Subject: Tracked robot for bomb disposal teams

Our teams need a tracked robot that can approach, inspect, move and disarm suspicious objects while the operator stays under cover. We expect to order about 40 a year.

It travels in a van and works in stations, stairwells and streets. It has to pass doorways 800 mm clear. With everything folded for driving it may be at most 1,600 mm long and 1,600 mm high, and it may weigh up to 450 kg. Our lashing and towing eyes are M12, DIN 580. It must climb stairs of 45 degrees, drive at 2.5 km/h or more on the flat, and do two hours' mixed work on a charge.

It should lift 100 kg close to its hull and 20 kg at full reach. It must pick things up from the floor 1.6 m ahead of its tracks and reach 2.5 m high. In a corridor it often can't turn, so it must work all round from where it stands. Objects are up to 250 mm wide, and we need 500 N of grip.

It must carry three of our tools and change between them without anyone walking up to it. These are two recoilless disruptors of up to 4.2 kg and a 24 V drill, each with a round seat of 46 mm diameter. The operator sees only what the robot shows him, by day or night, and needs to judge distance at the object.

It works in rain, mud and summer heat, and is hosed down afterwards. If the radio link fails, or someone presses a stop on the robot, all drives must stop and no load may drop. A damaged track must be repairable without replacing the whole track.

The designer's answer:

WHAT SETS THE SIZES

Three cases govern: 45-degree stairs, 20 kg at full stretch, and 100 kg close in. The folded length decides how the arm is built. I plan on a mass of 383 kg.

DESIGN DECISIONS

1. Tracks that bridge stair noses. With 200 mm risers at 45 degrees, the noses lie 283 mm apart. A wheel needs a radius well above 200 mm to climb such a riser, and three 500 mm wheels would fill 1,500 of the 1,600 mm. Tracks win. Four road wheels a side span 585 mm. The rear sprocket's track runs only 10 mm off the floor, so on stairs the support reaches back to its axle. The tracks are 115 mm wide and 685 mm over their outer edges.

2. A track repaired link by link. A one-piece rubber belt needs a large mould and is replaced whole. I use 87 moulded rubber links a side on a bought C2050 roller chain with extended pins. Stainless sleeves pressed in from each edge hold every link, so one can be changed alone. The idler's 30 mm take-up is more than the 19 mm that one link is worth.

3. Short-travel springing. Rigid wheels would leave a few carrying everything on rubble. Each road wheel has a steel trailing arm and a gas strut, with about 17 mm of rise to a rubber stop. Longer travel would let the robot lean more under a side load.

4. Track drives. The slope asks 383 x 9.81 x sin 45 / 2 x 0.162 m = 215 N m a side, or about 240 with track resistance. The 900 W, 47:1 gearmotors give 125 N m rated and 300 peak, so stairs are short-time duty. At 295 degrees a second they drive 3.0 km/h. Taper rollers carry the sprocket shaft, which keeps track pull off the gearbox.

5. Heavy batteries, low down. Two 12 V, 100 Ah lead batteries weigh 64 kg. Lithium would save some 40 kg, but also 40 x 9.81 x 0.335 m = 131 N m of resistance to tipping sideways. Lead stays, between the bulkheads and on the hatch in the hull's belly. The hull is welded from 6061 sides of 7.9 mm and a bent 5052 belly of 6.4 mm.

6. A turret on a slewing ring. Its 200 W motor, 200:1 gearbox and 6:1 gear pair turn it at 15 degrees a second. It covers 410 degrees. A slip ring in the hub carries power, bus and video, so no cable twists.

7. An arm that folds over the hull. The shoulder sits 696 mm up between two cheeks. The upper arm is 803 mm between joints and cranked, so the forearm lies level above the turret. A fixed forearm of equal reach would be 390 mm longer and make the folded robot about 1,840 mm long. A telescope with 390 mm of stroke avoids that. Shoulder to grip is then 803 + 1,109 + 362 = 2,274 mm.

8. Worm drives at shoulder and elbow. Spur or planetary gears alone would hold a load only by their brakes. A single-start worm also resists being driven back, at the price of about two thirds of the power. One set gives 40 N m x 40 x 0.33 = 530 N m. The elbow has one and the shoulder two, one in each cheek, so all three use the same worm and wheel.
- Shoulder: the payload asks 196 N x 2.274 m = 446 N m, and the arm's weight about 600 more by estimate. That is about 5% over the rated 1,000 and within the peak of 1,600.
- Elbow: the payload asks 196 x 1.471 = 289 N m, and the forearm about 240 more. That is about 2% over the rated 520 and within the peak of 800.
- Slip hubs protect the teeth. Angle sensors sit after the clutches, so a slip doesn't lose the position.

9. Telescope. A 6061 tube of 80 x 90 x 4 slides in one of 100 x 110 x 6 on acetal pads. At full stroke the load pads' centres are 78 mm apart, and the payload alone presses the front one with 196 x 918 / 78 = 2.3 kN. The pads therefore span the inner tube's flat and pass the load into its side walls. A Tr20x4 screw moves the tube and locks itself.

10. Wrist and parallel jaws. Simple pivoting fingers would splay on a 250 mm object and push it out. Levers and parallel links keep the jaws square to 302 mm. The crosshead's 6.8 kN gives 3,400 x 27.8 / 147 = 643 N between shut jaws. Pitch has 300 N m rated and 400 peak; roll is endless, through a slip ring.

11. Tools on an arc behind the turret. Side racks would use up the doorway's width. Three holders lean 27 degrees toward the turret's axis, so similar arm movements serve each. Printed liners of 46.6 mm bore take the 46 mm seats, with an O-ring as brake. Each lead pays out from a spring reel.

12. Two movable views. One pan-tilt camera rides on the forearm and one on a mast that rises 350 mm, so the operator sees the object from two directions. Fixed cameras look ahead, astern and past the jaws. Lamps stand at nose, tail and mast.

13. Stopping and cabling. The stop button and the controller's watchdog are in series with the main contactor's coil. Either cuts the track, turret, arm and mast drives; brakes or self-locking screws then hold, and video stays on. The camera heads stay live with the video, so each head board cuts its own motors 0.2 s after the controller's all-clear on the bus ends. The controller gives that only while the stop line is live. A conduit loop passes the shoulder, another loop the elbow, and two spiral cords run inside the telescope.

MAKING 40 A YEAR

- Track links: 174 x 40 = 6,960 a year justify a mould. The chain's way has 4 degrees of draft.
- Hull, arm plates and magazine: laser-cut aluminium, bent or rolled where needed. Holes that set the slew gears' centres are reamed after welding.
- Cheek plates, worm carriers, wrist housing and palm: milled. Each carrier's bearing seats are bored from one end, for alignment.
- Acetal wheels, steel shafts and aluminium bearing housings: turned. At 320 road wheels a year, no mould is needed.
- Gears: hobbed; the teeth of the slew, feed and roll pinions are induction hardened.
- Hoods, tool liners and mast guides: sintered PA12, without tooling.
- Bought: motors, worm sets, slip hubs, bearings, slip rings, chains, struts, batteries, drives, cameras and radio.

ASSEMBLY AND SERVICE

1. Weld and coat the hull. Fit tensioners, swing arms, track drives and wheels.
2. Build each track flat, wrap it round and close it at one link.
3. Fit the electronics tray and switch panel. Raise the batteries through the belly.
4. Fit the slew motor and decks. Build upper arm and turret on the bench and lower them as one.
5. Add telescope, wrist, gripper, magazine, mast and cameras.
6. Charge the struts to ride height, set the clutches and zero the encoders.

Once the magazine is off, the rear deck lifts off with the turret in place, for fuses and boards. Changing batteries needs ramps and a jack.

CHECK AGAINST THE BRIEF

- 800 mm doorway: 686 mm over the tools' crosspieces; to be checked once the outriggers are drawn.
- Folded size: about 1,450 long and 1,440 high, again still without outriggers.
- 450 kg: to be weighed on the first one, since the planned 383 leaves out the outriggers.
- M12 eyes: met, four backed threads in nose and tail.
- 45-degree stairs: torque met at peak rating for 383 kg, 240 N m a side against 300. At 450 kg they ask about 280 N m a side, too near the peak of 300 to go untested. Balance to be tested, with the arm carried forward and the outriggers clear of the steps; before that the mass centre has to be worked out, which must lie further ahead of the sprocket's axle than above the track's underside.
- 2.5 km/h: met, 3.0.
- Two hours: to be tested. If steady driving takes 600 W, two hours use 1.2 of 2.4 kWh.
- 20 kg at full reach: missed to the sides until the robot has outriggers; ahead to be tested, since shoulder and elbow run slightly above their rated torque. How long their motors bear that has to be worked out first, and so has the balance over the front road wheels: there 20 kg tip with 196 x 2.311 m = 453 N m, and 100 kg close in with 981 x 0.504 = 494 N m, besides the arm. Sideways, the load tips with 196 x 2.156 m = 423 N m about the outer wheel rims. With the arm's own weight that makes about 950 by estimate, against about 1,050 from the rest of the robot, and the springs' lean of about 2.4 degrees takes most of that thin margin. Driven, self-locking outriggers at nose and tail, within the 67 kg left, must widen the stance: each 100 mm a side adds 403 x 9.81 x 0.1 = 395 N m. How they are driven, mounted and folded within the doorway's width still has to be worked out. Until they are down, the controller must keep the grip within 0.8 m of the hull's middle line. There 100 kg tip with 981 x 0.465 = 456 N m and the arm with some 300 by estimate, 756 in all against the 1,050.
- 100 kg close in: to be tested. With the forearm hanging and the grip 250 mm ahead of the tracks, the load asks 981 x 0.467 = 458 N m at the shoulder. A level hand would need 355 N m at the wrist, above its rating. At a friction of 0.5 the jaws hold only 640 N, so such a load needs a strap. Hanging jaws could lose even that, so the hand plate has a flat hook for a 25 mm strap, from which the load hangs below a level hand; 100 mm from the wrist's axis it asks only 981 x 0.1 = 98 N m. The hook's bar, 13 x 9.5 mm, bears 981 x 15.5 / 268 = 57 MPa, against a yield of about 240 for 6061-T6. A deeper hook would strike the folded upper arm, 140 mm from the wrist's axis; this one swings at 135. Whether operators can catch a strap with it is part of the test.
- Floor reach of 1.6 m: met, 1.9 m ahead of the tracks. Height of 2.5 m: met, 0.696 + 2.274 = 2.97 m.
- Work all round: missed in a sector astern, where the tools and the mast stand in the way of low work. Side racks would cost the doorway, so we ask the buyer: can low objects be handled before the robot passes them?
- 250 mm objects and 500 N: met, 302 mm and 640 N.
- Tool change: to be tested. The right-hand tool stands only 122 mm from the mast's centre, so the hand's clearance has to be worked out along each tool's path, and the mast moved if the hand can't pass.
- Views by day and night: to be tested with operators.
- Rain, mud, heat and hosing: missed at the hand's slip ring, otherwise to be tested. Shoulder and elbow have lip seals, and the hull's decks, panel and hatch have gaskets; the forearm's hood and the magazine's cover have none. The forearm drive, reels and tool controller behind them, and the motors in telescope, hand and mast, are therefore bought sealed to IP66. The hand's slip ring is an open disc that turns 0.1 mm from its stator, which leaves no room for a lip seal. A sealed ring, or a closed chamber round this one, has to be worked into the roll housing.
- Stop and lost link: holding under load is to be tested. The contactor cuts the track, turret and arm drives, and must cut the outriggers' too. With the stop button alone in its line, the mast's drive would run on after a lost link, so the watchdog's switch lies there as well. The cameras' 5 W pan and tilt drives would run on with the video; cut by their head boards after 0.2 s, a head turns at most 45 x 0.2 = 9 degrees more.
- Track repair: met, link by link.

TIPPING AND A WET SLIP RING

Neither the outriggers nor the sealing of the hand's slip ring is in the model that follows yet, and both hold up its release, as does the buyer's answer on low work astern.

design.py (build123d, millimetres) builds the pieces and their assembly, and ends with product, the parts list, where each made piece names the folder of its shop programs. Its other words: bodies: what moves as one, the first standing still; joins: how the copies of a body hold; joints: a tree, each at 0 in the pose drawn; stops: copies that meet at the end of a range; loops: pins that close a linkage; couples: gears, screws, belts and cables; rolls: how it runs on the floor; cables: drawn only; order: each copy with the way it comes from, and how far; show: about six seconds of the product at work; along: threaded on before the wire is fixed; yearly: how many are made in a year; spec: the ratings, loads, sizes and flows of such a product; drives: what moves each axis; tools: tool points with their payload; tolerances: datums, sizes and fits that matter, by piece. Part 1 of 6:

FILE: design.py
"""Tracked bomb disposal robot: sprung running gear, six-axis arm with gripper, tool magazine and two pan-tilt cameras."""
import math
from collections import defaultdict, namedtuple
from contextlib import contextmanager
from functools import cache

from build123d import *


# ---------------------------------------------------------------- stock and standards
T1, T2, T3, T5, T6, T8, T10, T13, T16 = 1.21, 1.9, 3.04, 4.76, 6.35, 7.94, 9.53, 12.7, 15.88  # inch sheet and plate
CAP, BUTTON, SUNK, HEX, GRUB, PIN = "ISO4762", "ISO7380", "ISO10642", "ISO4017", "ISO4026", "ISO2338"
PITCH = {3: 0.5, 4: 0.7, 5: 0.8, 6: 1, 8: 1.25, 10: 1.5, 12: 1.75, 16: 1.5, 20: 1.5}
GLAND_PITCH = 1.5  # M12 cable glands to EN 60423
CLEARANCE = {3: 3.4, 4: 4.5, 5: 5.5, 6: 6.6, 8: 9, 10: 11, 12: 13.5}
CAP_HEAD = {3: 5.5, 4: 7, 5: 8.5, 6: 10, 8: 13, 10: 16, 12: 18}
HEX_KEY = {3: (2.5, 2), 4: (3, 2.5), 5: (4, 3), 6: (5, 4), 8: (6, 5), 10: (8, 6), 12: (10, 8)}
NUTS = {6: (10, 5.2), 8: (13, 6.8), 10: (16, 8.4), 12: (18, 10.8)}  # ISO 4032: flats, height
KEYS = {6: (2, 2, 1.2), 8: (2, 2, 1.2), 12: (4, 4, 2.5), 14: (5, 5, 3), 20: (6, 6, 3.5), 30: (8, 7, 4)}  # DIN 6885 by shaft: width, height, seat
K5, N7 = 0.01, 0.01  # what a shaft has over the bore of its bearing, and a housing under the outer ring
G6 = 0.01  # what a journal that slides into its bearing has under the bore
DOWEL_GRIP, DOWEL_PLAY = 0.03, 0.03  # what a hole is reamed under its dowel to hold it, and over it to slip on
DOWEL_SLOT = 1  # what a slot leaves its dowel each way
AL, SHEET_AL, HARD_AL = "aluminium 6061-T6", "aluminium 5052-H32", "aluminium 7075-T6"
STEEL, ALLOY, STAINLESS, BRONZE, ACETAL = "structural steel S355", "alloy steel 42CrMo4", "stainless steel 303", "phosphor bronze", "acetal (POM)"
YELLOW, BLACK, GREY = "#f5c800 paint", "#2a2b30 paint", "#7c808c paint"
WHEEL_GREY, CAP_GREY, BLACK_PLASTIC, RUBBER = "#84858c plastic", "#585a64 plastic", "#2a2b30 plastic", "black rubber"

# ---------------------------------------------------------------- hull: x to the right, y forward
HULL_HALF, HULL_REAR, HULL_FLOOR, DECK_Z = 215, -625, 105, 400
HULL_NOSE = 440
HULL_BROW, DECK_FRONT, DECK_LIP = 372, 408, 4
GASKET, GASKET_FREE = 1.2, 1.5  # squeezed by a fifth
DECK_SEAM, CROSSBAR = -48, 54
HULL_INSIDE, FLOOR_TOP = HULL_HALF - T8, HULL_FLOOR + T6
FRAME_TOP = DECK_Z - T8 - GASKET
RIM_Z = FRAME_TOP - T13
HATCH = (-178, 178, -594, 346)
DECK_SCREW_X = 192
BATTERY = (169, 306, 215)
BATTERY_X, BATTERY_Y, BATTERY_WELL, BATTERY_HATCH = BATTERY[0] / 2, -2, (353, 312), (400, 380)
BATTERY_TOP = FLOOR_TOP + 2 + BATTERY[2]
BULKHEADS = [BATTERY_Y + s * 161.2 for s in (-1, 1)]
LEDGE_Z, MOUNT_HIGH, TRAY_Y = 264.3, 15, -375
TRAY_TOP = LEDGE_Z + T10 + MOUNT_HIGH + T5
PANEL, PANEL_WINDOW = (-206, 112, 250, 390), (-184, 92, 268, 362)
PANEL_Y = HULL_REAR - GASKET - T5
KEY_SWITCH, STOP_BUTTON = (-158, 350), (-95, 350)
SMALL_SOCKETS, LARGE_SOCKETS, MAST_SOCKET = [(-138, 318), (-98, 318)], [(-166, 284), (-108, 284)], (78, 286)
REAR_LAMPS, FRONT_LAMPS, LAMP_BLOCK = (-15, 342), (0, 232), (88, 96, 34)
LAMP_PITCH = (52, 62)
TYPE_PLATE, BREATHER, PANEL_GLAND = (-171, 227), (44, 225), (56, 338)
SIDE_PLUGS = [(-478, 364), (316, 364)]  # threads by which the bare hull hangs to be coated, closed by screws
LASHING_X, LASHING_REAR_Z, LASHING_NOSE_Z, LASHING_BLOCK = 95, 222, 185, (132, 38.1)  # threads for lashing and towing eyes DIN 580 M12, between the tracks

# ---------------------------------------------------------------- running gear
TRACK_X, TRACK_WIDE, TRACK_PITCH, TRACK_LINKS = 285, 115, 31.75, 87  # the pitch is that of chain ANSI C2050
KNUCKLE, TREAD, HORN, CHAIN_WAY, CHAIN_ROOF = 6, 16, 20, 22, 9
CHAIN_DRAFT = 4  # the mould shuts on these flanks
CHAIN_PIN, CHAIN_PIN_END, SLEEVE_D, SLEEVE_WALL, SLEEVE_SEAT = 5.08, 22, 7, 1.2, 5.03
ROAD_D, IDLER_D, ROLLER_D = 172, 184, 96
ROAD_Y, ROAD_Z = [325 - 195 * k for k in range(4)], TREAD + KNUCKLE + ROAD_D / 2
SPROCKET, SPROCKET_LINKS, IDLER_Z = (-480, 188), 32, 250
SPROCKET_R = TRACK_PITCH / 2 / math.sin(math.pi / SPROCKET_LINKS)
IDLER_R = math.hypot(IDLER_D / 2 + KNUCKLE, TRACK_PITCH / 2)
ROLLER = (-90, 295.5)
WHEEL_IN, WHEEL_OUT, WHEEL_GAP, WHEEL_SEAT = -38, 50, 19, 22  # from the track's middle
CAP_LEAD, CAP_LEAD_ANGLE = 1.5, 20  # lead-in to ISO 3601-2 for the O-ring of each wheel's cap
ARM_FACE = HULL_HALF + T13
ARM_PIVOT, ARM_STRUT, ARM_TRAVEL = (78, 42), (5, 42), 12  # from the wheel's axle
PIVOT_D, PIVOT_BUSH, STUD = 30, 36, 24  # 2300 N on one road wheel bends its pivot with 175 N m
PIVOT_BOSS, PIVOT_LONG, BUSH_FLANGE, BUSH_LONG = 45, 27, 2, 11
STRUT_LONG, STRUT_BODY, STRUT_ANGLES = 175, 85, (106, 42, 42, 42)
STRUT_PIN, STRUT_OFF, STRUT_BOSS, BUFFER = 12, 7.5, 15, (22, 34, 10)
STRUT_PISTON, STRUT_DROOP, STRUT_STROKE = 48, 5, 18  # the piston as the robot stands, and its travel out and in
TENSION_CLAMP, TENSION_GUIDE, TENSION_ROWS, TENSION_SLEEVE = 367, 417, (232, 300), 14
GUIDE_SLEEVE = 13.5  # longer than the thickest plate, so that the bar slides under its washers
TAKE_UP, LET_OUT = 30, 6  # the idler's travel; 30 takes up 52 of track, and 19 is worth one link
JACK, JACK_BLOCK, JACK_OFF = (393, sum(TENSION_ROWS) / 2), (18, 36, 23), 12.5
SPROCKET_SEAT = TRACK_X - HULL_HALF - T8 / 2  # from the hull's side
DRIVE_CIRCLE = 126
DRUM_D, HUB_CAP_D, DRUM_END, HUB_CAP_END = 230, 164, 113, 123
DRUM_SLEEVE = 38.8  # the cap squeezes the drum by 0.2 before it seats on these

# ---------------------------------------------------------------- turret: y from its axis
TURRET_Y, TURRET_Z = 145, 442
BASE_TOP, TURRET_FLOOR = DECK_Z + T16, TURRET_Z + T13
SLEW_MODULE, SLEW_TEETH, SLEW_GEAR_Z, SLEW_FACE = 2.5, (102, 17), 360, 25
SLEW_MOTOR = (0, TURRET_Y + SLEW_MODULE * sum(SLEW_TEETH) / 2)
SHELF_TOP, HAND_HOLE_Y = 338, 268
CHEEK_IN, CHEEK_OUT = 80, 177
CHEEK_WALL = CHEEK_IN + T16
CHEEK_FRONT, NOSE_Z, NOSE_R, RIM_BEND = 150, 704, 86, 12
CHEEK_BACKS = {-1: [(-103, 757), (-151, 590)], 1: [(-187, 778), (-245, 668)]}  # upper and lower rear corner, left and right
SHOULDER_Y, SHOULDER_Z = 217, 696
WALL_Y, WALL_TOP = 112, 603  # the cross wall between the cheeks
LIFTING_Y = (-95, 20)  # threads for lifting eyes DIN 580 M8 in both cheeks, round the mass centre of turret and folded arm
HUB_RING_D, HUB_RING_LOW, HUB_RING_TOP, HUB_RING_PIN = 64, 368, 484, (0, 22)  # the slip ring in the hub

# ---------------------------------------------------------------- worm drives: module, teeth, worm's pitch diameter, face, wheel's bore, thread's length
WormSet = namedtuple("WormSet", "module teeth d face bore length")
ARM_SET, WRIST_SET = WormSet(3, 40, 35, 28, 68, 46), WormSet(2.5, 36, 26, 20, 54, 38)
ARM_CENTRES, WRIST_CENTRES = ((s.module * s.teeth + s.d) / 2 for s in (ARM_SET, WRIST_SET))
WORM_BACKLASH, SPUR_BACKLASH = 0.1, 0.06  # in modules
CARRIER_HIGH, CARRIER_TAIL, CARRIER_HEAD = 42 - T6, (-50, -34), (42, 61)
CARRIER_HALF, CARRIER_DOWELS = 28, [(-12, -22), (-12, 30)]
HUB_BACK, HUB_FRONT, CLUTCH_CONE = -23, 31, 12  # slip hub, from the wheel's middle, and the slope of its cones
HEAD_SPACER = 4  # under the read heads of shoulder and elbow, so that they face the whole width of their rings
SHOULDER_WORM, ELBOW_WORM = 162, 240  # where the worm lies round its wheel

# ---------------------------------------------------------------- upper arm: y and z from the shoulder
ARM_HALF, ARM_ROOT_R, ARM_HEAD_R = 46, 75, 74
ARM_INSIDE = ARM_HALF - T6
ELBOW = (-732, 330)
ARM_BACK, ARM_HEEL, ARM_KNEE, ARM_SADDLE = -842, 280, (-774, 166), 201
ARM_PLUG_Z, ARM_PORT_Z, SEAM_PITCH = 362, 301, 150

# ---------------------------------------------------------------- forearm: y and z from the elbow
TUBE_Z, TUBE_START, TUBE_LONG, STROKE = -61, 145, 494, 390
OUTER_TUBE, INNER_TUBE = (100, 110, 6), (80, 90, 4)
PAD_LONG, PAD_WIDE, PAD_THICK, PAD_PEG = (TUBE_LONG - STROKE) / 2, 40, 3.3, 18
PAD_SHIM, PEG_LONG = 0.61, 4  # each shim is picked from gauges of 0.3 to 0.91 for 0.1 of play at its pad, as the tubes' walls stray by 0.3
LOAD_PAD, LOAD_PEG, LOAD_PEGS = (26, 72), 10, ((0, -20), (0, 20))
WIPER, INNER_LONG, CORD_X = 2, TUBE_LONG + 3, 29.5
SCREW_Z, MOTOR_Z, FEED_TEETH, SCREW_END = -22, 18, 34, 455  # lead screw and wrist motor, from the tubes' middle
FEED_Z, GUARD_HALF, GUARD_TOP, GUARD_LOW, THRUST_NOSE = SCREW_Z + FEED_TEETH, 23, -6.6, -39, 24
FORK_IN = OUTER_TUBE[0] / 2
FORK_OUT = FORK_IN + T10
FORK_END, HUMP_TOP = 510, 114
ARM_CAMERA = (-121, -75, 143)  # its yoke passes beside the upper arm

# ---------------------------------------------------------------- wrist and gripper: y from the wrist's axis
WRIST_BACK, WRIST_R, WRIST_SPLIT, WRIST_POSE = 75, 60, 30, -18
WRIST_TAIL, WRIST_POCKET, WRIST_SEAT, WRIST_COLLAR, WRIST_LEAD_Z = WRIST_BACK + 77, 100, 25, 29, 45
WRIST_BEARING, WRIST_SHOULDER = 55, 49  # seat of a bearing 16006, and the bore of its shoulder
SPIGOT_PLAY = 0.4  # in height and width of the inner tube, whose bore strays by 0.3
WRIST_HALF = INNER_TUBE[0] / 2 - INNER_TUBE[2] - SPIGOT_PLAY / 2
WRIST_TUNNEL, WRIST_MOTOR_END = (27, -106, 35), 250  # half width, end and roof of the tunnel for the lead screw
HAND_FORK, HAND_BACK, ROLL_FACE, ROLL_RIM = 37, 95, 134, 137
ROLL_RACE, ROLL_PILOT, PILOT_PLAY = 95, 24, 0.04
ROLL_MODULE, ROLL_TEETH, ROLL_GEAR_Y = 1.5, (68, 34), 114
ROLL_MOTOR_X = ROLL_MODULE * sum(ROLL_TEETH) / 2
GRIP_HEAD, GRIP_TAIL, GRIP_THREAD = 35, 31, 12  # gear head, motor and spindle of the gripper's drive
GRIP_BACK, GRIP_SHOULDER, GRIP_FACE = 98, 158, 218
PALM_Y, PALM_FLANGE, PALM_FLOOR, PALM_END, PALM_HALF, PALM_BARREL = 149, 158, GRIP_FACE + 5, 283, 16, 20.5
FINGER_PIVOTS, FINGER_LONG, FINGER_SHUT, FINGER_SWING = ((60, 188), (82, 175)), 150, 12, 65
FINGER_GAP, JAW_TIP, JAW_HALF, JAW_PAD, GRIP_Y = 16.2, 385, 16, 3, 362
LUG_R, LUG_SHUT, ROD_LONG, ROD_GAP = 31, 210, 62, 8.1  # each lever's short arm, and the rod that pushes it
CROSS_PIN_X, CROSSHEAD_HALF, CROSSHEAD_LONG = FINGER_PIVOTS[0][0] - LUG_R, 36, 20

# ---------------------------------------------------------------- camera heads and mast
YOKE_HALF, YOKE_GAP, YOKE_DEEP, YOKE_BRIDGE, TILT_Z, NECK_HIGH = 66, 44, 42, 46, 150, 47
YOKE_WALL, PAN_TEETH = 50, (26, 18)
NECK_RING_D, NECK_RING_LOW, NECK_RING_TOP = 12.5, -41, -21  # the slip ring in the neck
PAN_MOTOR_X = sum(PAN_TEETH) / 2
YOKE_PORT = (PAN_MOTOR_X, 26)
BARREL_D, BARREL_BACK, BARREL_SEAM, BARREL_FRONT = 86, -48, (12, 15), 65
FOOT, KNOB_PITCH = (44, 80, 12), 56
MAST, MAST_TUBE, MAST_SLIDE = (170, -659), (70, 50, 3), (60, 40, 3)
MAST_FOOT, MAST_TOP, MAST_HEAD = 195, 1000, 1090
MAST_PLUG, SLIDE_LONG, MAST_STROKE = 190, 440, 350

# ---------------------------------------------------------------- tool magazine
RACK_HALF, RACK_FRONT, RACK_JOINT, RACK_REAR, RAIL_TOP, RACK_SHELF = 206, -178, -490, -620, 447, 542
RACK_FLOOR, RACK_TOP = DECK_Z + T10, RACK_SHELF + T6
TOOL_LEAN, TOOL_D, HOLDER_BEND, HOLDER_BOLT = 27, 42, 95, 140
TOOL_PLACES = ((-20.5, 807), (0, 775), (20.5, 807))  # angle and distance about the turret's axis
DOME, DOME_Y = (330, 180, 102), -368
RACK_LEADS = (60, -545), (-135, -548), (20, -545)
TOOL_FIT, LINER_NECK, LINER_LONG, REEL = 46, 54, 30, (120, 88, 70)

# ---------------------------------------------------------------- keyed spur gears: module, teeth, face, bore
SPUR_GEARS = {"Slew pinion": (SLEW_MODULE, SLEW_TEETH[1], SLEW_FACE + 2, 20), "Feed pinion": (1, FEED_TEETH, 8, 8), "Feed gear": (1, FEED_TEETH, 8, 12),
              "Roll pinion": (ROLL_MODULE, ROLL_TEETH[1], 12, 14), "Pan pinion": (1, PAN_TEETH[1], 9, 6)}

# ---------------------------------------------------------------- splined shafts: diameter, bore, half length to the splines and in all
ELBOW_SHAFT, WRIST_SHAFT = (40, 16.5, FORK_IN, FORK_OUT), (30, 11, HAND_FORK, HAND_FORK + T13)
ELBOW_SPLINE, WRIST_SPLINE, SPLINE_GROOVE, SPLINE_GRIP = (38, 31, 12), (28, 22, 10), 4.2, 0.03  # tip and root diameter, teeth; 80 MPa on the flanks when the clutch slips
# Involute splines of module 1 to DIN 867 under the slip hubs: teeth, from z, to z; under 20 MPa on the flanks when a clutch slips
HUB_SPLINES, HUB_PLAY = {"Shoulder": (38, 107, 160), "Elbow": (43, -26, 26), "Wrist": (33, -WRIST_SEAT, 15.9)}, 0.03

# ---------------------------------------------------------------- sketches and features

Round = namedtuple("Round", "u v r")  # a circle that an outline passes anticlockwise
Turn = namedtuple("Turn", "u v r start end")  # centre, radius (negative in a hollow) and headings of a corner
Screws = namedtuple("Screws", "kind d length grip places")
Socket = namedtuple("Socket", "d at way")  # for a lead of this diameter
CUT = Mode.SUBTRACT
ON_END, HANGING = (Align.CENTER, Align.CENTER, Align.MIN), (Align.CENTER, Align.CENTER, Align.MAX)
RIGHT, LEFT, FORE, AFT, UP, DOWN = (1, 0, 0), (-1, 0, 0), (0, 1, 0), (0, -1, 0), (0, 0, 1), (0, 0, -1)
BOTH = (-1, 1)


def side(x=0):
    """Sketch plane in y and z; it extrudes to the right."""
    return Plane.YZ.offset(x)


def level(z=0):
    """Sketch plane in x and y; it extrudes upward."""
    return Plane.XY.offset(z)


def across(y=0):
    """Sketch plane in x and z; it extrudes aft."""
    return Plane.XZ.offset(-y)


def facing(point, way, x_dir=None):
    return Location(Plane(point, x_dir=x_dir, z_dir=way))


def polar(r, degrees, about=(0, 0)):
    return about[0] + r * math.cos(math.radians(degrees)), about[1] + r * math.sin(math.radians(degrees))


def bolt_circle(d, count, first=0, about=(0, 0)):
    return [polar(d / 2, first + 360 * k / count, about) for k in range(count)]


def grid(us, vs):
    return [(u, v) for u in us for v in vs]


def course(nodes, closed=True):
    """The turns of a line through corners (u, v), rounded corners (u, v, r) and Rounds."""
    def heading(a, b):
        shrink = (a.r if isinstance(a, Round) else 0) - (b.r if isinstance(b, Round) else 0)
        return math.atan2(b[1] - a[1], b[0] - a[0]) + math.asin(shrink / math.dist(a[:2], b[:2]))

    headings = [heading(a, b) for a, b in zip(nodes, nodes[1:] + nodes[:1] * closed)]
    headings = headings[-1:] + headings if closed else headings[:1] + headings + headings[-1:]
    turns = []
    for node, start, end in zip(nodes, headings, headings[1:]):
        if isinstance(node, Round):
            turns.append(Turn(*node, start, start + (end - start) % math.tau))
            continue
        swing = (end - start + math.pi) % math.tau - math.pi
        r = math.copysign(node[2], swing) if len(node) > 2 else 0
        inward, middle = r / math.cos(swing / 2), start + swing / 2
        turns.append(Turn(node[0] - inward * math.sin(middle), node[1] + inward * math.cos(middle), r, start, start + swing))
    return turns


def on_turn(turn, heading, inset=0):
    return turn.u + (turn.r - inset) * math.sin(heading), turn.v - (turn.r - inset) * math.cos(heading)


def stretch(turns, first, last):
    """Part of a closed course, from the middle of the straight before one turn to the middle of that after another."""
    def middle(k):
        a, b = turns[(k - 1) % len(turns)], turns[k % len(turns)]
        (u0, v0), (u1, v1) = on_turn(a, a.end), on_turn(b, b.start)
        return Turn((u0 + u1) / 2, (v0 + v1) / 2, 0, b.start, b.start)

    return [middle(first), *(turns[k % len(turns)] for k in range(first, last + 1)), middle(last + 1)]


def arcs_of(turns, inset=0):
    return [[on_turn(t, h, inset) for h in (t.start, (t.start + t.end) / 2, t.end)] for t in turns]


def figure(plane, arcs):
    """Sketch bounded by three-point arcs, with straight lines between them."""
    with BuildSketch(plane) as sketch:
        with BuildLine():
            for arc, following in zip(arcs, arcs[1:] + arcs[:1]):
                if math.dist(arc[0], arc[-1]) > 1e-6:
                    ThreePointArc(*arc)
                if math.dist(arc[-1], following[0]) > 1e-6:
                    Line(arc[-1], following[0])
        make_face()
    face = sketch.sketch.face()
    return face if face.normal_at().dot(plane.z_dir) > 0 else -face


def outline(plane, nodes, inset=0):
    return figure(plane, arcs_of(course(nodes), inset))


def band(plane, turns, thickness):
    """Section of a bent strip, which lies to the left of its course."""
    return figure(plane, arcs_of(turns) + [arc[::-1] for arc in arcs_of(turns, thickness)[::-1]])


def rect(plane, u0, u1, v0, v1, r=0):
    return outline(plane, [(u0, v0, r), (u1, v0, r), (u1, v1, r), (u0, v1, r)])


def oblong(plane, width, height, r=0, at=(0, 0)):
    return rect(plane, at[0] - width / 2, at[0] + width / 2, at[1] - height / 2, at[1] + height / 2, r)


def slot(plane, a, b, width):
    return outline(plane, [Round(*a, width / 2), Round(*b, width / 2)])


def discs(plane, d, *centres):
    with BuildSketch(plane) as sketch:
        with Locations(*(centres or [(0, 0)])):
            Circle(d / 2)
    return sketch.sketch


def mirrored(half):
    """Corners of an outline that is symmetric about its v axis."""
    return half + [(-node[0], *node[1:]) for node in half[::-1]]


def turned(outside, bore=(), lead=0.5):
    """Half section of a round piece from steps (diameter, from z, to z), with lead-in chamfers; a fourth number tapers a step to that diameter."""
    def flank(steps):
        points = [p for s in steps for p in ((s[0] / 2, s[1]), (s[3 if len(s) > 3 else 0] / 2, s[2]))]
        return [p for k, p in enumerate(points) if k == 0 or p != points[k - 1]]

    corners = [Vector(p) for p in flank(outside) + flank(bore or [(0, outside[0][1], outside[-1][2])])[::-1]]
    points = []
    for before, corner, after in zip(corners[-1:] + corners, corners, corners[1:] + corners[:1]):
        come, go = corner - before, after - corner
        if lead and corner.X > 0 and come.normalized().cross(go.normalized()).Z > 0.99 and min(come.length, go.length) > 2.1 * lead:
            points += [corner - come.normalized() * lead, corner + go.normalized() * lead]
        else:
            points.append(corner)
    return figure(Plane.XZ, [[(p.X, p.Y)] for p in points])


def ring(bore, outside, z0, z1, lead=0):
    return turned([(outside, z0, z1)], [(bore, z0, z1)], lead)


def hexagon(plane, flats):
    return outline(plane, bolt_circle(flats / math.cos(math.pi / 6), 6))


def gear(plane, module, teeth, backlash, addendum=1, dedendum=1.25):
    """Involute teeth of 20 degrees, the first on the u axis."""
    pitch, pressure = module * teeth / 2, math.radians(20)
    base, root, tip = pitch * math.cos(pressure), pitch - dedendum * module, pitch + addendum * module

    def half_angle(r):
        roll = math.acos(min(base / r, 1))
        return math.degrees((math.pi * module / 2 - backlash) / (2 * pitch) + math.tan(pressure) - pressure - math.tan(roll) + roll)

    radii, arcs = (max(base, root), (max(base, root) + tip) / 2, tip), []
    for k in range(teeth):
        at = 360 * k / teeth
        arcs += [[polar(root, at - half_angle(root))], [polar(r, at - half_angle(r)) for r in radii],
                 [polar(r, at + half_angle(r)) for r in radii[::-1]], [polar(root, at + half_angle(root))]]
    return figure(plane, arcs)


def hobbed_splines(teeth, start, end):
    with BuildSketch(level(start)) as gaps:
        Circle(teeth / 2 + 3)
        add(gear(level(), 1, teeth, HUB_PLAY, addendum=1.2), mode=CUT)
    extrude(gaps.sketch, end - start, mode=CUT)


def splined_bore(teeth, start, end):
    extrude(gear(level(start), 1, teeth, 0, addendum=1.25, dedendum=0.9), end - start, mode=CUT)


def splined_hole(plane, tip, root, teeth):
    with BuildSketch(plane) as sketch:
        Circle(tip / 2)
        with PolarLocations(root / 2 + SPLINE_GROOVE, teeth):
            SlotCenterToCenter(SPLINE_GROOVE, SPLINE_GROOVE, mode=CUT)
    return sketch.sketch


def keyway(plane, d):
    """DIN 6885 keyway in a hub, on the u axis."""
    width, height, sunk = KEYS[d]
    return rect(plane, 0, d / 2 + height - sunk + 0.2, -width / 2, width / 2)


def key_outline(d, middle, length):
    """A DIN 6885 key on the x side of a shaft along z, drawn on the floor of its seat."""
    width, _, sunk = KEYS[d]
    return slot(side(d / 2 - sunk), (0, middle - (length - width) / 2), (0, middle + (length - width) / 2), width)


def screws(kind, d, length, grip, way, at, points):
    """A pattern of screws whose heads look along way, at that coordinate; points are the other two."""
    axis = [abs(w) for w in way].index(1)
    return Screws(kind, d, length, grip, [facing((*p[:axis], at, *p[axis:]), way) for p in points])


def moved(pattern, *frames):
    return pattern._replace(places=[frame * place for frame in frames for place in pattern.places])


def clearance_holes(*patterns, sunk=0):
    """Holes for the shanks, with countersinks, or with counterbores so deep."""
    for kind, d, _, grip, places in patterns:
        with Locations(*places):
            Cylinder(CLEARANCE[d] / 2, grip, align=HANGING, mode=CUT)
            if kind == SUNK:
                Cone(0, 1.12 * d, 1.12 * d, align=HANGING, mode=CUT)
            elif sunk:
                Cylinder(CAP_HEAD[d] / 2 + 0.5, sunk, align=ON_END, mode=CUT)


def tapped_holes(*patterns, through=0):
    """Threads for a pattern: blind, or through a wall so thick."""
    for _, d, length, grip, places in patterns:
        depth = through or length - grip + 4 * PITCH[d]
        with Locations(*(place * Pos(0, 0, -grip) for place in places)):
            Cylinder(d / 2, depth, align=HANGING, mode=CUT)


def dowel_holes(over, *patterns, beyond=1):
    """Reamed holes for a pattern of dowels, so much over their size."""
    for _, d, length, _, places in patterns:
        with Locations(*(place * Pos(0, 0, 0.2) for place in places)):
            Cylinder((d + over) / 2, 0.2 + length + beyond, align=HANGING, mode=CUT)


def sockets(*mouths):
    """Keyed sockets on a bought unit; the plugs that are moulded on the leads aren't drawn."""
    for d, at, way in mouths:
        mouth = Plane(at, z_dir=way)
        extrude(discs(mouth.offset(-2), d + 6), 7)
        extrude(discs(mouth, d + 3), 5, mode=CUT)
        extrude(rect(mouth.offset(1), 0, d / 2 + 3.5, -1, 1), 4, mode=CUT)


def spot(frame, point=(0, 0, 0)):
    return [round(c, 4) for c in (frame * Pos(*point)).position]


def aim(frame, way=UP):
    return [round(c, 6) for c in (frame * Pos(*way)).position - frame.position]


def thread(d, start, end, male=False, pitch=None):
    return {"male": male, "d": d, "pitch": pitch or PITCH[d], "from": list(start), "to": list(end)}


def threads_for(pattern, depth=None):
    depth = depth or pattern.length - pattern.grip + 3 * PITCH[pattern.d]
    return [thread(pattern.d, spot(p, (0, 0, -pattern.grip)), spot(p, (0, 0, -pattern.grip - depth))) for p in pattern.places]


pieces = {}


def made(name, material, finish, **more):
    """Enters the piece that the function below makes."""
    pieces[name] = {"folder": name.lower().replace(" ", "_"), "material": material, "finish": finish, **more}
    return cache


def bought(name, what, grams, finish=BLACK, material="steel", **more):
    """Enters the bought part that the function below models."""
    pieces[name] = {"bought": what, "grams": grams, "finish": finish, "material": material, **more}
    return cache


# ---------------------------------------------------------------- standard parts

@cache
def make_screw(kind, d, length):
    top = {CAP: d, BUTTON: 0.55 * d, SUNK: 0}[kind]
    head = {CAP: [(d / 2, 0), (CAP_HEAD[d] / 2, 0), (CAP_HEAD[d] / 2, 0.9 * d), (CAP_HEAD[d] / 2 - 0.1 * d, d)],
            BUTTON: [(d / 2, 0), (0.95 * d, 0), (0.95 * d, 0.1 * d), (0.75 * d, 0.38 * d, d), (0.42 * d, top)],
            SUNK: [(d / 2, -0.62 * d), (1.12 * d, 0)]}[kind]
    with BuildPart() as screw:
        revolve(outline(Plane.XZ, [(0, -length), (d / 2, -length), *head, (0, top)]), Axis.Z)
        extrude(hexagon(level(top), HEX_KEY[d][kind != CAP]), -(0.55 if kind == CAP else 0.35) * d, mode=CUT)
    return screw.part


@cache
def make_hexagon_screw(d, length):
    with BuildPart() as screw:
        extrude(hexagon(level(), NUTS[d][0]), 0.64 * d)
        extrude(discs(level(), d), -length)
    return screw.part


@cache
def make_set_screw(d, length):
    with BuildPart() as screw:
        revolve(turned([(d - 1.2, -length, 0.6 - length, d), (d, 0.6 - length, 0)], lead=0), Axis.Z)
        extrude(hexagon(level(), d / 2), -d / 2, mode=CUT)
    return screw.part


@cache
def make_nut(d):
    with BuildPart() as nut:
        extrude(hexagon(level(), NUTS[d][0]), NUTS[d][1])
        Hole(d / 2)
    return nut.part


@cache
def make_ring(bore, outside, width):
    """A bearing ring, shaft seal, washer or encoder ring."""
    with BuildPart() as plain:
        revolve(ring(bore, outside, 0, width, 0.3), Axis.Z)
    return plain.part


@cache
def make_o_ring(bore, cord):
    with BuildPart() as seal:
        Torus((bore + cord) / 2, cord / 2)
    return seal.part


@cache
def make_key(d, length):
    with BuildPart() as key:
        extrude(key_outline(d, 0, length), KEYS[d][1])
    return key.part


@cache
def make_dowel(d, length):
    with BuildPart() as dowel:
        revolve(turned([(d, 0, length)]), Axis.Z)
    return dowel.part


def slotted_nut(d, outside, thick, slot_wide):
    with BuildPart() as nut:
        revolve(ring(d, outside, 0, thick), Axis.Z)
        with PolarLocations(outside / 2, 4):
            Box(4, slot_wide, thick, align=ON_END, mode=CUT)
    return nut.part


@bought("Lock nut", "self-locking shaft nut KM7 M35x1.5", 60, "steel", threads=[thread(35, (0, 0, 0), (0, 0, 8), pitch=1.5)])
def make_lock_nut():
    return slotted_nut(35, 52, 8, 5)


@bought("Small lock nut", "self-locking shaft nut KM0 M10x0.75", 5, "steel", threads=[thread(10, (0, 0, 0), (0, 0, 4), pitch=0.75)])
def make_small_lock_nut():  # good for 9.8 kN, against the telescope's pull of 2.5
    return slotted_nut(10, 18, 4, 3)


@bought("Thumb screw", "captive knurled thumb screw M6x18", 14, "#e8622a plastic", threads=[thread(6, (0, 0, 0), (0, 0, -18), True)])
def make_thumb_screw():
    with BuildPart() as screw:
        revolve(turned([(6, -18, 0), (12, 0, 5), (20, 5, 16), (20, 16, 19, 14)], lead=0), Axis.Z)
        extrude(discs(level(5), 4, *bolt_circle(22, 8)), 14, mode=CUT)
    return screw.part


# ---------------------------------------------------------------- hull

def outboard(s, x, at):
    """Frame on side s, with z outward and x forward."""
    return facing((s * x, *at), (s, 0, 0), FORE)


HULL_LINE = [(HULL_REAR, RIM_Z), (HULL_REAR, HULL_FLOOR, 96), (HULL_NOSE, HULL_FLOOR, 60), (HULL_NOSE, 310, 10 + T6), (HULL_BROW - 2, RIM_Z)]
BELLY = course(HULL_LINE, closed=False)
TRAY = Pos(0, TRAY_Y, TRAY_TOP)
LAMP_FRAMES = [facing((REAR_LAMPS[0], PANEL_Y - GASKET, REAR_LAMPS[1]), AFT, RIGHT), facing((FRONT_LAMPS[0], HULL_NOSE + GASKET, FRONT_LAMPS[1]), FORE, LEFT)]
LAMP_SPOTS = grid([s * LAMP_PITCH[0] / 2 for s in BOTH], [s * LAMP_PITCH[1] / 2 for s in BOTH])
DECK_EDGES = (-DECK_SCREW_X, DECK_SCREW_X)
DECK_SCREWS = screws(SUNK, 8, 20, T8 + GASKET, UP, DECK_Z, grid(DECK_EDGES, (-580, -450, -320)) + grid((*DECK_EDGES, -64, 64), [DECK_SEAM - CROSSBAR / 4])
                     + grid((-100, 100), [DECK_SEAM + CROSSBAR / 4]) + grid((-150, 0, 150), (357,)))
HATCHES = [(*HATCH[:3], DECK_SEAM - CROSSBAR / 2), (*HATCH[:2], DECK_SEAM + CROSSBAR / 2, HATCH[3])]
HATCH_Z = HULL_FLOOR - GASKET
HATCH_SCREWS = screws(SUNK, 6, 16, T6 + GASKET, DOWN, HATCH_Z - T6, grid((-187, 187), [BATTERY_Y + y for y in (-178, -89, 0, 89, 178)])
                      + grid((-94, 0, 94), [BATTERY_Y + s * 178 for s in BOTH]))
BASE_SCREWS = screws(CAP, 8, 35, T16 + T8 + GASKET, UP, BASE_TOP, grid(DECK_EDGES, [TURRET_Y + y for y in (-150, -50, 50, 150)]))
RACK_SCREWS = screws(CAP, 8, 30, T10 + T8 + GASKET, UP, RACK_FLOOR, grid(DECK_EDGES, (-195,)) + grid((-90, 90), (-605,)))
PANEL_SCREWS = screws(SUNK, 5, 12, T5 + GASKET, AFT, PANEL_Y, grid((PANEL[0] + 9, -72, 42, PANEL[1] - 9), (PANEL[2] + 9, PANEL_WINDOW[3] + 8)))
PLATE_SCREWS = screws(BUTTON, 3, 8, T2, AFT, HULL_REAR - T2, [(TYPE_PLATE[0] + s * 21, TYPE_PLATE[1]) for s in BOTH])
EARTH_SCREW = screws(BUTTON, 4, 6, 1.6, AFT, PANEL_Y - 1.6, [(-137, 260)])
LAMP_SCREWS = screws(CAP, 5, 30, 23 + GASKET, UP, 23, grid((-11, 11), (-16, 16)))
MAST_BOLTS = screws(SUNK, 8, 25, 9 + T6, AFT, HULL_REAR - 9, grid((MAST[0] - 18, MAST[0] + 18), (270, 355)))
STRAP_SCREWS = screws(BUTTON, 5, 16, T5, UP, BATTERY_TOP + T5, grid((-28, 28), BULKHEADS))
MOUNT_SPOTS = grid((-163, 163), (-160, 160))
TRAY_SCREWS = screws(BUTTON, 6, 10, T5, UP, 0, MOUNT_SPOTS)
DRIVE_SCREWS = screws(CAP, 8, 30, 10 + T8, UP, 10, bolt_circle(DRIVE_CIRCLE, 6))
JACK_SCREWS = screws(CAP, 6, 30, JACK_BLOCK[2], UP, JACK_BLOCK[2], [(0, -11.5), (0, 11.5)])
SIDE_PLUG_SCREW = screws(BUTTON, 10, 16, 0, UP, 0, [(0, 0)])
LASHING_PLUG = screws(GRUB, 12, 16, 0, UP, 0, [(0, 0)])
LASHING_POINTS = [facing((s * LASHING_X, y, z), way, (s, 0, 0)) for y, z, way in ((HULL_REAR, LASHING_REAR_Z, AFT), (HULL_NOSE, LASHING_NOSE_Z, FORE)) for s in BOTH]
STAY_SCREWS = screws(BUTTON, 4, 10, T3, UP, SHELF_TOP + T3, [(-12, 196), (12, 196)])
TENSION_BOLTS = grid((TENSION_CLAMP, TENSION_GUIDE), TENSION_ROWS)
BASE_DOWELS, SLEW_MOTOR_DOWELS = grid(DECK_EDGES, [TURRET_Y]), [(0, -44), (0, 44)]  # reamed in one jig after welding, they fix the slew gears' centres
SLEW_MOTOR_FRAME = Pos(*SLEW_MOTOR, SHELF_TOP) * Rot(0, 0, -90)
PIVOTS = [(y + ARM_PIVOT[0], ROAD_Z + ARM_PIVOT[1]) for y in ROAD_Y]
STRUT_FEET = [(y + ARM_STRUT[0], ROAD_Z + ARM_STRUT[1]) for y in ROAD_Y]
STRUT_HEADS = [polar(STRUT_LONG, angle, foot) for angle, foot in zip(STRUT_ANGLES, STRUT_FEET)]
BUMP_STOPS = [polar(STRUT_BOSS + BUFFER[1] / 2, 90, polar(ARM_PIVOT[0] - ARM_STRUT[0], 180 - ARM_TRAVEL, pivot)) for pivot in PIVOTS]

# Units on the electronics tray: place, and length, width and height
TRAY_UNITS = {"Traction driver": ((0, -125), (200, 100, 42)), "Contactor": ((20, 120), (76, 44, 58)), "Main fuse": ((110, 120), (76, 30, 30)),
              "Converter": ((-105, 130), (90, 56, 24)), "Servo drive": ((115, -25), (110, 70, 30)), "Branch fuses": ((112, 60), (76, 30, 30))}
SERVO_SOCKETS = {"motor": Socket(8, (43, 20, 18), RIGHT), "supply": Socket(6, (43, -20, 18), RIGHT), "encoder": Socket(4, (-43, 20, 18), LEFT),
                 "bus fore": Socket(4, (-28, 18, 30), UP), "bus aft": Socket(4, (-28, -18, 30), UP)}
# Boards on the tray: place, length and width
TRAY_BOARDS = {"Controller board": ((-112, 5), (110, 100)), "Fuse board": ((2, 5), (100, 100))}
BOARD_THICK, BOARD_POST = 1.6, 8
BOARD_PLUGS = {"Controller": dict(zip(("stop", "front lamps", "rear lamps", "supply", "mast head", "radio", "mast", "drives", "bus", "tools"), grid((-36, -18, 0, 18, 36), (-43, 43)))),
               "Fuse": {"supply": (6, 38), "return": (6, 44), **dict(zip(("sense", "socket", "tools", "turret"), grid((-30, -10, 10, 30), [-36])))}}


def foot_screws(size, length=8):
    """Screws through the two feet of an electrical unit."""
    return screws(CAP, 4, length, 4, UP, 4, [(s * (size[0] / 2 - 5), 0) for s in BOTH])


def board_holes(size):
    return grid([s * (size[0] / 2 - 5) for s in BOTH], [s * (size[1] / 2 - 5) for s in BOTH])


@made("Hull side", AL, YELLOW)
def make_hull_side():
    with BuildPart() as plate:
        extrude(outline(side(), HULL_LINE), T8)
        extrude(discs(side(), 80.4, SPROCKET), T8, mode=CUT)
        extrude(discs(side(), CLEARANCE[8], *bolt_circle(DRIVE_CIRCLE, 6, about=SPROCKET)), T8, mode=CUT)
        extrude(discs(side(), 12.2, *PIVOTS, *STRUT_HEADS, *BUMP_STOPS, ROLLER), T8, mode=CUT)
        extrude(discs(side(), CLEARANCE[10], *TENSION_BOLTS), T8, mode=CUT)
        tapped_holes(moved(JACK_SCREWS, outboard(1, T8, JACK)), moved(SIDE_PLUG_SCREW, *(outboard(1, T8, at) for at in SIDE_PLUGS)), through=T8)
    return plate.part


@made("Belly", SHEET_AL, YELLOW)
def make_belly():
    with BuildPart() as belly:
        extrude(band(side(-HULL_INSIDE), BELLY, T6), 2 * HULL_INSIDE)
        extrude(rect(across(HULL_REAR), *PANEL_WINDOW, 6), -T6, mode=CUT)
        extrude(discs(across(HULL_REAR), 16, BREATHER), -T6, mode=CUT)
        extrude(discs(across(HULL_NOSE), 10, FRONT_LAMPS), T6, mode=CUT)
        extrude(oblong(level(HULL_FLOOR), *BATTERY_WELL, 6, (0, BATTERY_Y)), T6, mode=CUT)
        tapped_holes(HATCH_SCREWS, PANEL_SCREWS, PLATE_SCREWS, moved(LAMP_SCREWS, LAMP_FRAMES[1]), moved(LASHING_PLUG, *LASHING_POINTS), through=T6)
        clearance_holes(MAST_BOLTS)
    return belly.part


@made("Lashing block", AL, YELLOW)
def make_lashing_block():
    """Welded behind the belly's end wall and to the hull's side, and tapped together with the wall."""
    (long, high), end = LASHING_BLOCK, HULL_INSIDE - LASHING_X
    with BuildPart() as block:
        extrude(rect(level(-T6), end - long, end, -high / 2, high / 2), -T16)
        tapped_holes(LASHING_PLUG, through=T6 + T16)
    return block.part


@made("Top frame", AL, YELLOW)
def make_top_frame():
    with BuildPart() as frame:
        extrude(rect(level(RIM_Z), -HULL_HALF, HULL_HALF, HULL_REAR, HULL_BROW, 3), T13)
        for hatch in HATCHES:
            extrude(rect(level(RIM_Z), *hatch, 12), T13, mode=CUT)
        extrude(discs(level(RIM_Z), 8 - DOWEL_GRIP, *BASE_DOWELS), T13, mode=CUT)
        tapped_holes(DECK_SCREWS, BASE_SCREWS, RACK_SCREWS, through=T13)
    return frame.part


@made("Bulkhead", AL, YELLOW)
def make_bulkhead():
    with BuildPart() as wall:
        extrude(rect(across(T10 / 2), -HULL_INSIDE, HULL_INSIDE, FLOOR_TOP, BATTERY_TOP), T10)
        for s in BOTH:
            extrude(oblong(across(T10 / 2), 130, 120, 25, (s * 100, 220)), T10, mode=CUT)
        tapped_holes(moved(STRAP_SCREWS, Pos(0, -BULKHEADS[0], 0)))
    return wall.part


@made("Tray ledge", AL, YELLOW)
def make_tray_ledge():
    with BuildPart() as ledge:
        extrude(outline(level(), [(HULL_INSIDE, -175), (HULL_INSIDE, 175), (150, 175, 8), (150, 140, 8), (185, 120, 8), (185, -120, 8), (150, -140, 8), (150, -175, 8)]), T10)
        extrude(discs(level(), 6, *MOUNT_SPOTS), T10, mode=CUT)
    return ledge.part


@made("Motor shelf", AL, YELLOW)
def make_motor_shelf():
    with BuildPart() as shelf:
        extrude(rect(level(SHELF_TOP), -HULL_INSIDE, HULL_INSIDE, 185, 372), -T10)
        extrude(discs(level(SHELF_TOP), 72.4, SLEW_MOTOR), -T10, mode=CUT)
        extrude(discs(Plane(SLEW_MOTOR_FRAME), 6 - DOWEL_GRIP, *SLEW_MOTOR_DOWELS), -T10, mode=CUT)
        for s in BOTH:
            extrude(oblong(level(SHELF_TOP), 240, 104, 20, (s * HULL_INSIDE, HAND_HOLE_Y + 12)), -T10, mode=CUT)
        tapped_holes(moved(SLEW_MOTOR_SCREWS, SLEW_MOTOR_FRAME), moved(HEAD_SCREWS, SLEW_HEAD), STAY_SCREWS, through=T10)
    return shelf.part


@made("Deck gasket", "rubber EPDM", RUBBER)
def make_deck_gasket():
    with BuildPart() as gasket:
        extrude(rect(level(FRAME_TOP), -HULL_HALF, HULL_HALF, HULL_REAR, HULL_BROW, 3), GASKET_FREE)
        for hatch in HATCHES:
            extrude(rect(level(FRAME_TOP), *hatch, 12), GASKET_FREE, mode=CUT)
        extrude(discs(level(FRAME_TOP), 18.5, *(tuple(spot(at)[:2]) for at in BASE_SCREWS.places)), GASKET_FREE, mode=CUT)  # for the steel shims on which the turret stands
        extrude(discs(level(FRAME_TOP), CLEARANCE[8], *BASE_DOWELS), GASKET_FREE, mode=CUT)
        clearance_holes(DECK_SCREWS, RACK_SCREWS)
    return gasket.part


@made("Front deck", AL, YELLOW)
def make_front_deck():
    with BuildPart() as deck:
        extrude(outline(level(DECK_Z), mirrored([(HULL_HALF + DECK_LIP, DECK_SEAM + 0.3), (HULL_HALF + DECK_LIP, DECK_FRONT, 14)])), -T8)
        extrude(discs(level(DECK_Z), 274, (0, TURRET_Y)), -T8, mode=CUT)
        extrude(discs(level(DECK_Z), CLEARANCE[8], *BASE_DOWELS), -T8, mode=CUT)
        clearance_holes(DECK_SCREWS, BASE_SCREWS)
    return deck.part


@made("Rear deck", AL, YELLOW)
def make_rear_deck():
    """Lid over fuses, boards, battery terminals and track motors; it comes off with the turret in place."""
    with BuildPart() as deck:
        extrude(outline(level(DECK_Z), mirrored([(HULL_HALF + DECK_LIP, HULL_REAR - DECK_LIP, 14), (HULL_HALF + DECK_LIP, DECK_SEAM - 0.3)])), -T8)
        extrude(discs(level(DECK_Z), 12, *RACK_LEADS), -T8, mode=CUT)
        clearance_holes(DECK_SCREWS, RACK_SCREWS)
    return deck.part


@made("Panel gasket", "rubber EPDM", RUBBER)
def make_panel_gasket():
    with BuildPart() as gasket:
        extrude(rect(across(HULL_REAR), *PANEL, 4), GASKET_FREE)
        extrude(rect(across(HULL_REAR), *PANEL_WINDOW, 6), GASKET_FREE, mode=CUT)
        clearance_holes(PANEL_SCREWS)
    return gasket.part


@made("Switch panel", AL, YELLOW)
def make_switch_panel():
    with BuildPart() as panel:
        extrude(rect(across(PANEL_Y), *PANEL, 4), -T5)
        extrude(discs(across(PANEL_Y), 20, KEY_SWITCH, STOP_BUTTON, *LARGE_SOCKETS), -T5, mode=CUT)
        extrude(discs(across(PANEL_Y), 16, MAST_SOCKET, *SMALL_SOCKETS), -T5, mode=CUT)
        extrude(discs(across(PANEL_Y), 10, REAR_LAMPS), -T5, mode=CUT)
        extrude(discs(across(PANEL_Y), 12, PANEL_GLAND), -T5, mode=CUT)
        clearance_holes(PANEL_SCREWS)
        tapped_holes(moved(LAMP_SCREWS, LAMP_FRAMES[0]), EARTH_SCREW, through=T5)
    return panel.part


@made("Type plate", SHEET_AL, GREY)
def make_type_plate():
    with BuildPart() as plate:
        extrude(oblong(across(HULL_REAR), 54, 44, 3, TYPE_PLATE), T2)
        clearance_holes(PLATE_SCREWS)
    return plate.part


@made("Lamp block", AL, BLACK)
def make_lamp_block():
    wide, high, deep = LAMP_BLOCK
    with BuildPart() as block:
        extrude(oblong(level(), wide, high, 12), deep)
        extrude(discs(level(deep), 22, (0, 0), *LAMP_SPOTS), -20, mode=CUT)
        extrude(discs(level(), 9, (0, 0), *LAMP_SPOTS), deep, mode=CUT)
        extrude(outline(level(), mirrored([(19, -7, 4), (19, -38, 6), (33, -38, 6), (33, 38, 6), (19, 38, 6), (19, 7, 4)])), 8, mode=CUT)  # wire way
        clearance_holes(LAMP_SCREWS, sunk=11)
    return block.part


@made("Lamp gasket", "rubber EPDM", RUBBER)
def make_lamp_gasket():
    with BuildPart() as gasket:
        extrude(oblong(level(-GASKET), *LAMP_BLOCK[:2], 12), GASKET_FREE)
        extrude(discs(level(-GASKET), 14), GASKET_FREE, mode=CUT)
        clearance_holes(LAMP_SCREWS)
    return gasket.part


LAMP_FIT = 22.06  # lamps and cameras are pressed into a bore of 22, with sealant


@bought("Driving lamp", "sealed LED lamp 12 V 1 W, 22 mm", 18, "chrome", "aluminium")
def make_driving_lamp():
    with BuildPart() as lamp:
        revolve(outline(Plane.XZ, [(0, -20), (LAMP_FIT / 2, -20), (LAMP_FIT / 2, 4, 3.5), (0, 4)]), Axis.Z)
    return lamp.part

@bought("Driving camera", "sealed bullet camera 12 V 1 W, 22 mm", 25, BLACK, "aluminium")
def make_driving_camera():
    with BuildPart() as camera:
        revolve(turned([(LAMP_FIT, -20, 2)], [(0, -20, 0), (14, 0, 2)]), Axis.Z)
    return camera.part


def panel_thread(d):
    return [thread(d, (0, 0, 0), (0, 0, -12), True)]


@bought("Key switch", "key switch with pilot lamp 24 V 10 A, M20, IP67", 70, "stainless steel", threads=panel_thread(20))
def make_key_switch():
    with BuildPart() as switch:
        revolve(turned([(17, -34, -12), (20, -12, 0), (32, 0, 6), (28, 6, 36)]), Axis.Z)
    return switch.part


@bought("Pilot lens", "key switch with pilot lamp 24 V 10 A, M20, IP67", 3, "#27c24c plastic", "PC")
def make_pilot_lens():
    with BuildPart() as lens:
        revolve(outline(Plane.XZ, [(0, 36), (10, 36), (10, 42, 4), (0, 42)]), Axis.Z)
    return lens.part


@bought("Stop button", "emergency stop button 24 V 3 A, M20, IP67", 45, "#c8202a plastic", "PA6", threads=panel_thread(20))
def make_stop_button():
    with BuildPart() as button:
        revolve(turned([(17, -34, -12), (20, -12, 0), (26, 0, 6), (16, 6, 12), (30, 12, 19), (30, 19, 23, 20)]), Axis.Z)
    return button.part


@bought("Small socket", "bayonet socket 7 pins 10 A, M16, IP67", 25, "stainless steel", threads=panel_thread(16))
def make_small_socket():
    with BuildPart() as socket:
        revolve(turned([(16, -12, 0), (26, 0, 3), (20, 3, 16)], [(0, -12, 6), (14, 6, 16)]), Axis.Z)
        extrude(oblong(level(), 28, 28, 3), 3)
    return socket.part


@bought("Large socket", "bayonet socket with cap, 4 pins 25 A, M20, IP67", 55, "stainless steel", threads=panel_thread(20))
def make_large_socket():
    with BuildPart() as socket:
        revolve(turned([(20, -12, 0), (34, 0, 3), (26, 3, 9), (32, 9, 22), (8, 22, 25)], lead=1), Axis.Z)
    return socket.part


@bought("Angled plug", "angled connector with its socket, 12 pins 30 A, M16, IP67", 80, "stainless steel", threads=panel_thread(16))
def make_angled_plug():
    with BuildPart() as plug:
        revolve(turned([(16, -12, 0), (30, 0, 3), (22, 3, 8), (28, 8, 20), (24, 20, 44)], lead=1), Axis.Z)
        extrude(discs(side(), 18, (0, 32)), 22)
        extrude(discs(side(22), 21, (0, 32)), 18)
    return plug.part


@bought("Tool socket", "flat socket with spring cap, 4 pins 10 A, M16, IP67", 60, "#d4d5d8 paint", "aluminium", threads=panel_thread(16))
def make_tool_socket():
    with BuildPart() as socket:
        revolve(turned([(16, -12, 0), (42, 0, 8), (42, 8, 13, 28)]), Axis.Z)
        extrude(slot(level(), (0, 0), (0, -36), 20), 11)
        extrude(rect(level(), 0, 34, -9, 9, 3), 10)
    return socket.part


@bought("Conduit elbow", "elbow coupling for 20 mm conduit, 8 pins 30 A and 24 signal pins, M20, IP67", 60, BLACK_PLASTIC, "PA6", threads=panel_thread(20))
def make_conduit_elbow():
    with BuildPart() as elbow:
        revolve(turned([(20, -12, 0), (30, 0, 4), (25, 4, 30)], lead=1), Axis.Z)
        extrude(discs(side(), 24, (0, 17)), 30)
    return elbow.part


@bought("Grommet", "push-in rubber grommet for a hole of 10", 1, "black rubber", "rubber")
def make_grommet():
    with BuildPart() as grommet:
        revolve(turned([(10.1, -5, 0), (14, 0, 1.5)], [(6, -5, 1.5)]), Axis.Z)
    return grommet.part


@bought("Cable gland", "cable gland M12x1.5, IP68", 10, BLACK_PLASTIC, "PA6", threads=[thread(12, (0, 0, 0), (0, 0, -8), True, GLAND_PITCH)])
def make_cable_gland():
    with BuildPart() as gland:
        revolve(turned([(12, -8, 0), (15, 0, 12), (15, 12, 16, 10)]), Axis.Z)
        extrude(hexagon(level(), 16), 4)
        Hole(3.1)
    return gland.part


@bought("Breather", "vent plug M16 with flame arrester and hose nipple", 15, "#4a3f30 plastic", "PA6", threads=panel_thread(16))
def make_breather():
    with BuildPart() as plug:
        revolve(turned([(16, -12, 0), (32, 0, 8), (32, 8, 12, 22)]), Axis.Z)
    return plug.part


@made("Battery hatch", AL, YELLOW)
def make_battery_hatch():
    """With the robot on ramps, a jack lowers both batteries on this plate."""
    with BuildPart() as hatch:
        extrude(oblong(level(HATCH_Z), *BATTERY_HATCH, 12, (0, BATTERY_Y)), -T6)
        clearance_holes(HATCH_SCREWS)
    return hatch.part


CRADLE_IN = BATTERY[0] + 3.3
CRADLE_LINE = course([(-x, HATCH_Z + z, *r) for x, z, *r in mirrored([(CRADLE_IN + T3, 60), (CRADLE_IN + T3, 0, 4 + T3)])], closed=False)


@made("Battery cradle", SHEET_AL, YELLOW)
def make_battery_cradle():
    """Its flanges hold the batteries sideways, and bear on the edge of the well."""
    with BuildPart() as cradle:
        extrude(band(across(BATTERY_Y + 85), CRADLE_LINE, T3), 170)
    return cradle.part


@made("Hatch gasket", "rubber EPDM", RUBBER)
def make_hatch_gasket():
    with BuildPart() as gasket:
        extrude(oblong(level(HULL_FLOOR), *BATTERY_HATCH, 12, (0, BATTERY_Y)), -GASKET_FREE)
        extrude(oblong(level(HULL_FLOOR), *BATTERY_WELL, 6, (0, BATTERY_Y)), -GASKET_FREE, mode=CUT)
        clearance_holes(HATCH_SCREWS)
    return gasket.part


@bought("Battery cushion", "self-adhesive EPDM foam strip 330x35x14", 25, RUBBER, "foam")
def make_battery_cushion():  # squeezed by a third, it presses the batteries against their strap
    with BuildPart() as cushion:
        extrude(oblong(level(), 330, 35), 14)
    return cushion.part


@bought("Battery pad", "self-adhesive EPDM foam strip 160x30x5", 4, RUBBER, "foam")
def make_battery_pad():  # squeezed by a third between a battery and a bulkhead or the cradle
    with BuildPart() as pad:
        extrude(oblong(level(), 160, 30), 5)
    return pad.part


@bought("Battery", "sealed lead battery 12 V 100 Ah with central degassing", 32000, "#3a3d42 plastic", "ABS")
def make_battery():
    with BuildPart() as battery:
        extrude(oblong(level(), *BATTERY[:2], 6), BATTERY[2])
        fillet(battery.edges().group_by(Axis.Z)[0], 3)
        extrude(discs(level(BATTERY[2]), 18, (-28, -120), (28, -120)), 16)
        extrude(oblong(level(BATTERY[2]), 12, 12, 2, (0, -140)), 16)  # tee of the gas hose
    return battery.part


@made("Battery strap", AL, "aluminium")
def make_battery_strap():
    with BuildPart() as strap:
        extrude(rect(level(BATTERY_TOP), -40, 40, BULKHEADS[0] - 10, BULKHEADS[1] + 10, 5), T5)
        clearance_holes(STRAP_SCREWS)
    return strap.part


@bought("Rubber mount", "rubber mount 20x15, M6 stud and nut", 16, RUBBER, threads=[thread(6, (0, 0, 0), (0, 0, -10), True), thread(6, (0, 0, MOUNT_HIGH), (0, 0, MOUNT_HIGH - 7))])
def make_rubber_mount():
    with BuildPart() as mount:
        revolve(turned([(6, -10, 0), (20, 0, MOUNT_HIGH)], [(0, -10, MOUNT_HIGH - 7), (6, MOUNT_HIGH - 7, MOUNT_HIGH)], 0), Axis.Z)
    return mount.part


@made("Electronics tray", AL, "aluminium")
def make_electronics_tray():
    with BuildPart() as tray:
        extrude(oblong(level(), 350, 370, 8), -T5)
        clearance_holes(TRAY_SCREWS)
        tapped_holes(*(moved(foot_screws(size), Pos(*at)) for at, size in TRAY_UNITS.values()), through=T5)
        for (x, y), size in TRAY_BOARDS.values():
            extrude(discs(level(), 3, *((x + u, y + v) for u, v in board_holes(size))), -T5, mode=CUT)
    return tray.part


def footed_case(size, *mouths):
    """Case of a bought electrical unit, with a foot at each end."""
    with BuildPart() as case:
        extrude(oblong(level(), *size[:2], 2), 4)
        extrude(oblong(level(), size[0] - 24, size[1], 2), size[2])
        clearance_holes(foot_screws(size))
        sockets(*mouths)
    return case.part


@bought("Traction driver", "two-channel motor driver 24 V 2 x 120 A with brake outputs, CAN", 1400, "aluminium", "aluminium")
def make_traction_driver():
    return footed_case(TRAY_UNITS["Traction driver"][1])


@bought("Contactor", "main contactor 24 V 250 A, coil 12 V 4 W", 450, BLACK_PLASTIC, "PA6")
def make_contactor():
    return footed_case(TRAY_UNITS["Contactor"][1])


@bought("Main fuse", "fuse block 32 V: 250 A for the drives, 10 A for key switch and converter, 25 A for the charger", 110, BLACK_PLASTIC, "PA6")
def make_main_fuse():
    return footed_case(TRAY_UNITS["Main fuse"][1])


@bought("Branch fuses", "fuse block 32 V: 80 A for the arm, 30 A for the fuse board", 100, BLACK_PLASTIC, "PA6")
def make_branch_fuses():
    return footed_case(TRAY_UNITS["Branch fuses"][1])


@bought("Converter", "DC converter 24 V to 12 V 100 W with low-voltage cut-off", 280, "aluminium", "aluminium")
def make_converter():
    return footed_case(TRAY_UNITS["Converter"][1])


@bought("Servo drive", "servo drive 24 V 30 A with brake output and encoder inputs, CAN", 320, "aluminium", "aluminium")
def make_servo_drive():
    return footed_case(TRAY_UNITS["Servo drive"][1], *SERVO_SOCKETS.values())


@bought("Board post", "hexagon spacer M3x8, stud and nut", 2, "brass", "brass", threads=[thread(3, (0, 0, 0), (0, 0, -4), True), thread(3, (0, 0, BOARD_POST), (0, 0, 2))])
def make_board_post():
    with BuildPart() as post:
        extrude(hexagon(level(), 5.5), BOARD_POST)
        extrude(discs(level(), 3), -4)
        extrude(discs(level(2), 3), BOARD_POST, mode=CUT)
    return post.part


def bare_board(size, holes):
    with BuildPart() as board:
        extrude(oblong(level(), *size), BOARD_THICK)
        extrude(discs(level(), 3.2, *holes), BOARD_THICK, mode=CUT)
    return board.part


@made("Controller board", "FR4", "green plastic")
def make_controller_board():
    size = TRAY_BOARDS["Controller board"][1]
    return bare_board(size, board_holes(size))


@made("Fuse board", "FR4", "green plastic")
def make_fuse_board():
    size = TRAY_BOARDS["Fuse board"][1]
    return bare_board(size, board_holes(size))


# ---------------------------------------------------------------- running gear

def track_line(idler_y):
    road = ROAD_D / 2 + KNUCKLE
    return [Round(*SPROCKET, SPROCKET_R), Round(ROAD_Y[-1], ROAD_Z, road), Round(ROAD_Y[0], ROAD_Z, road), Round(idler_y, IDLER_Z, IDLER_R)]
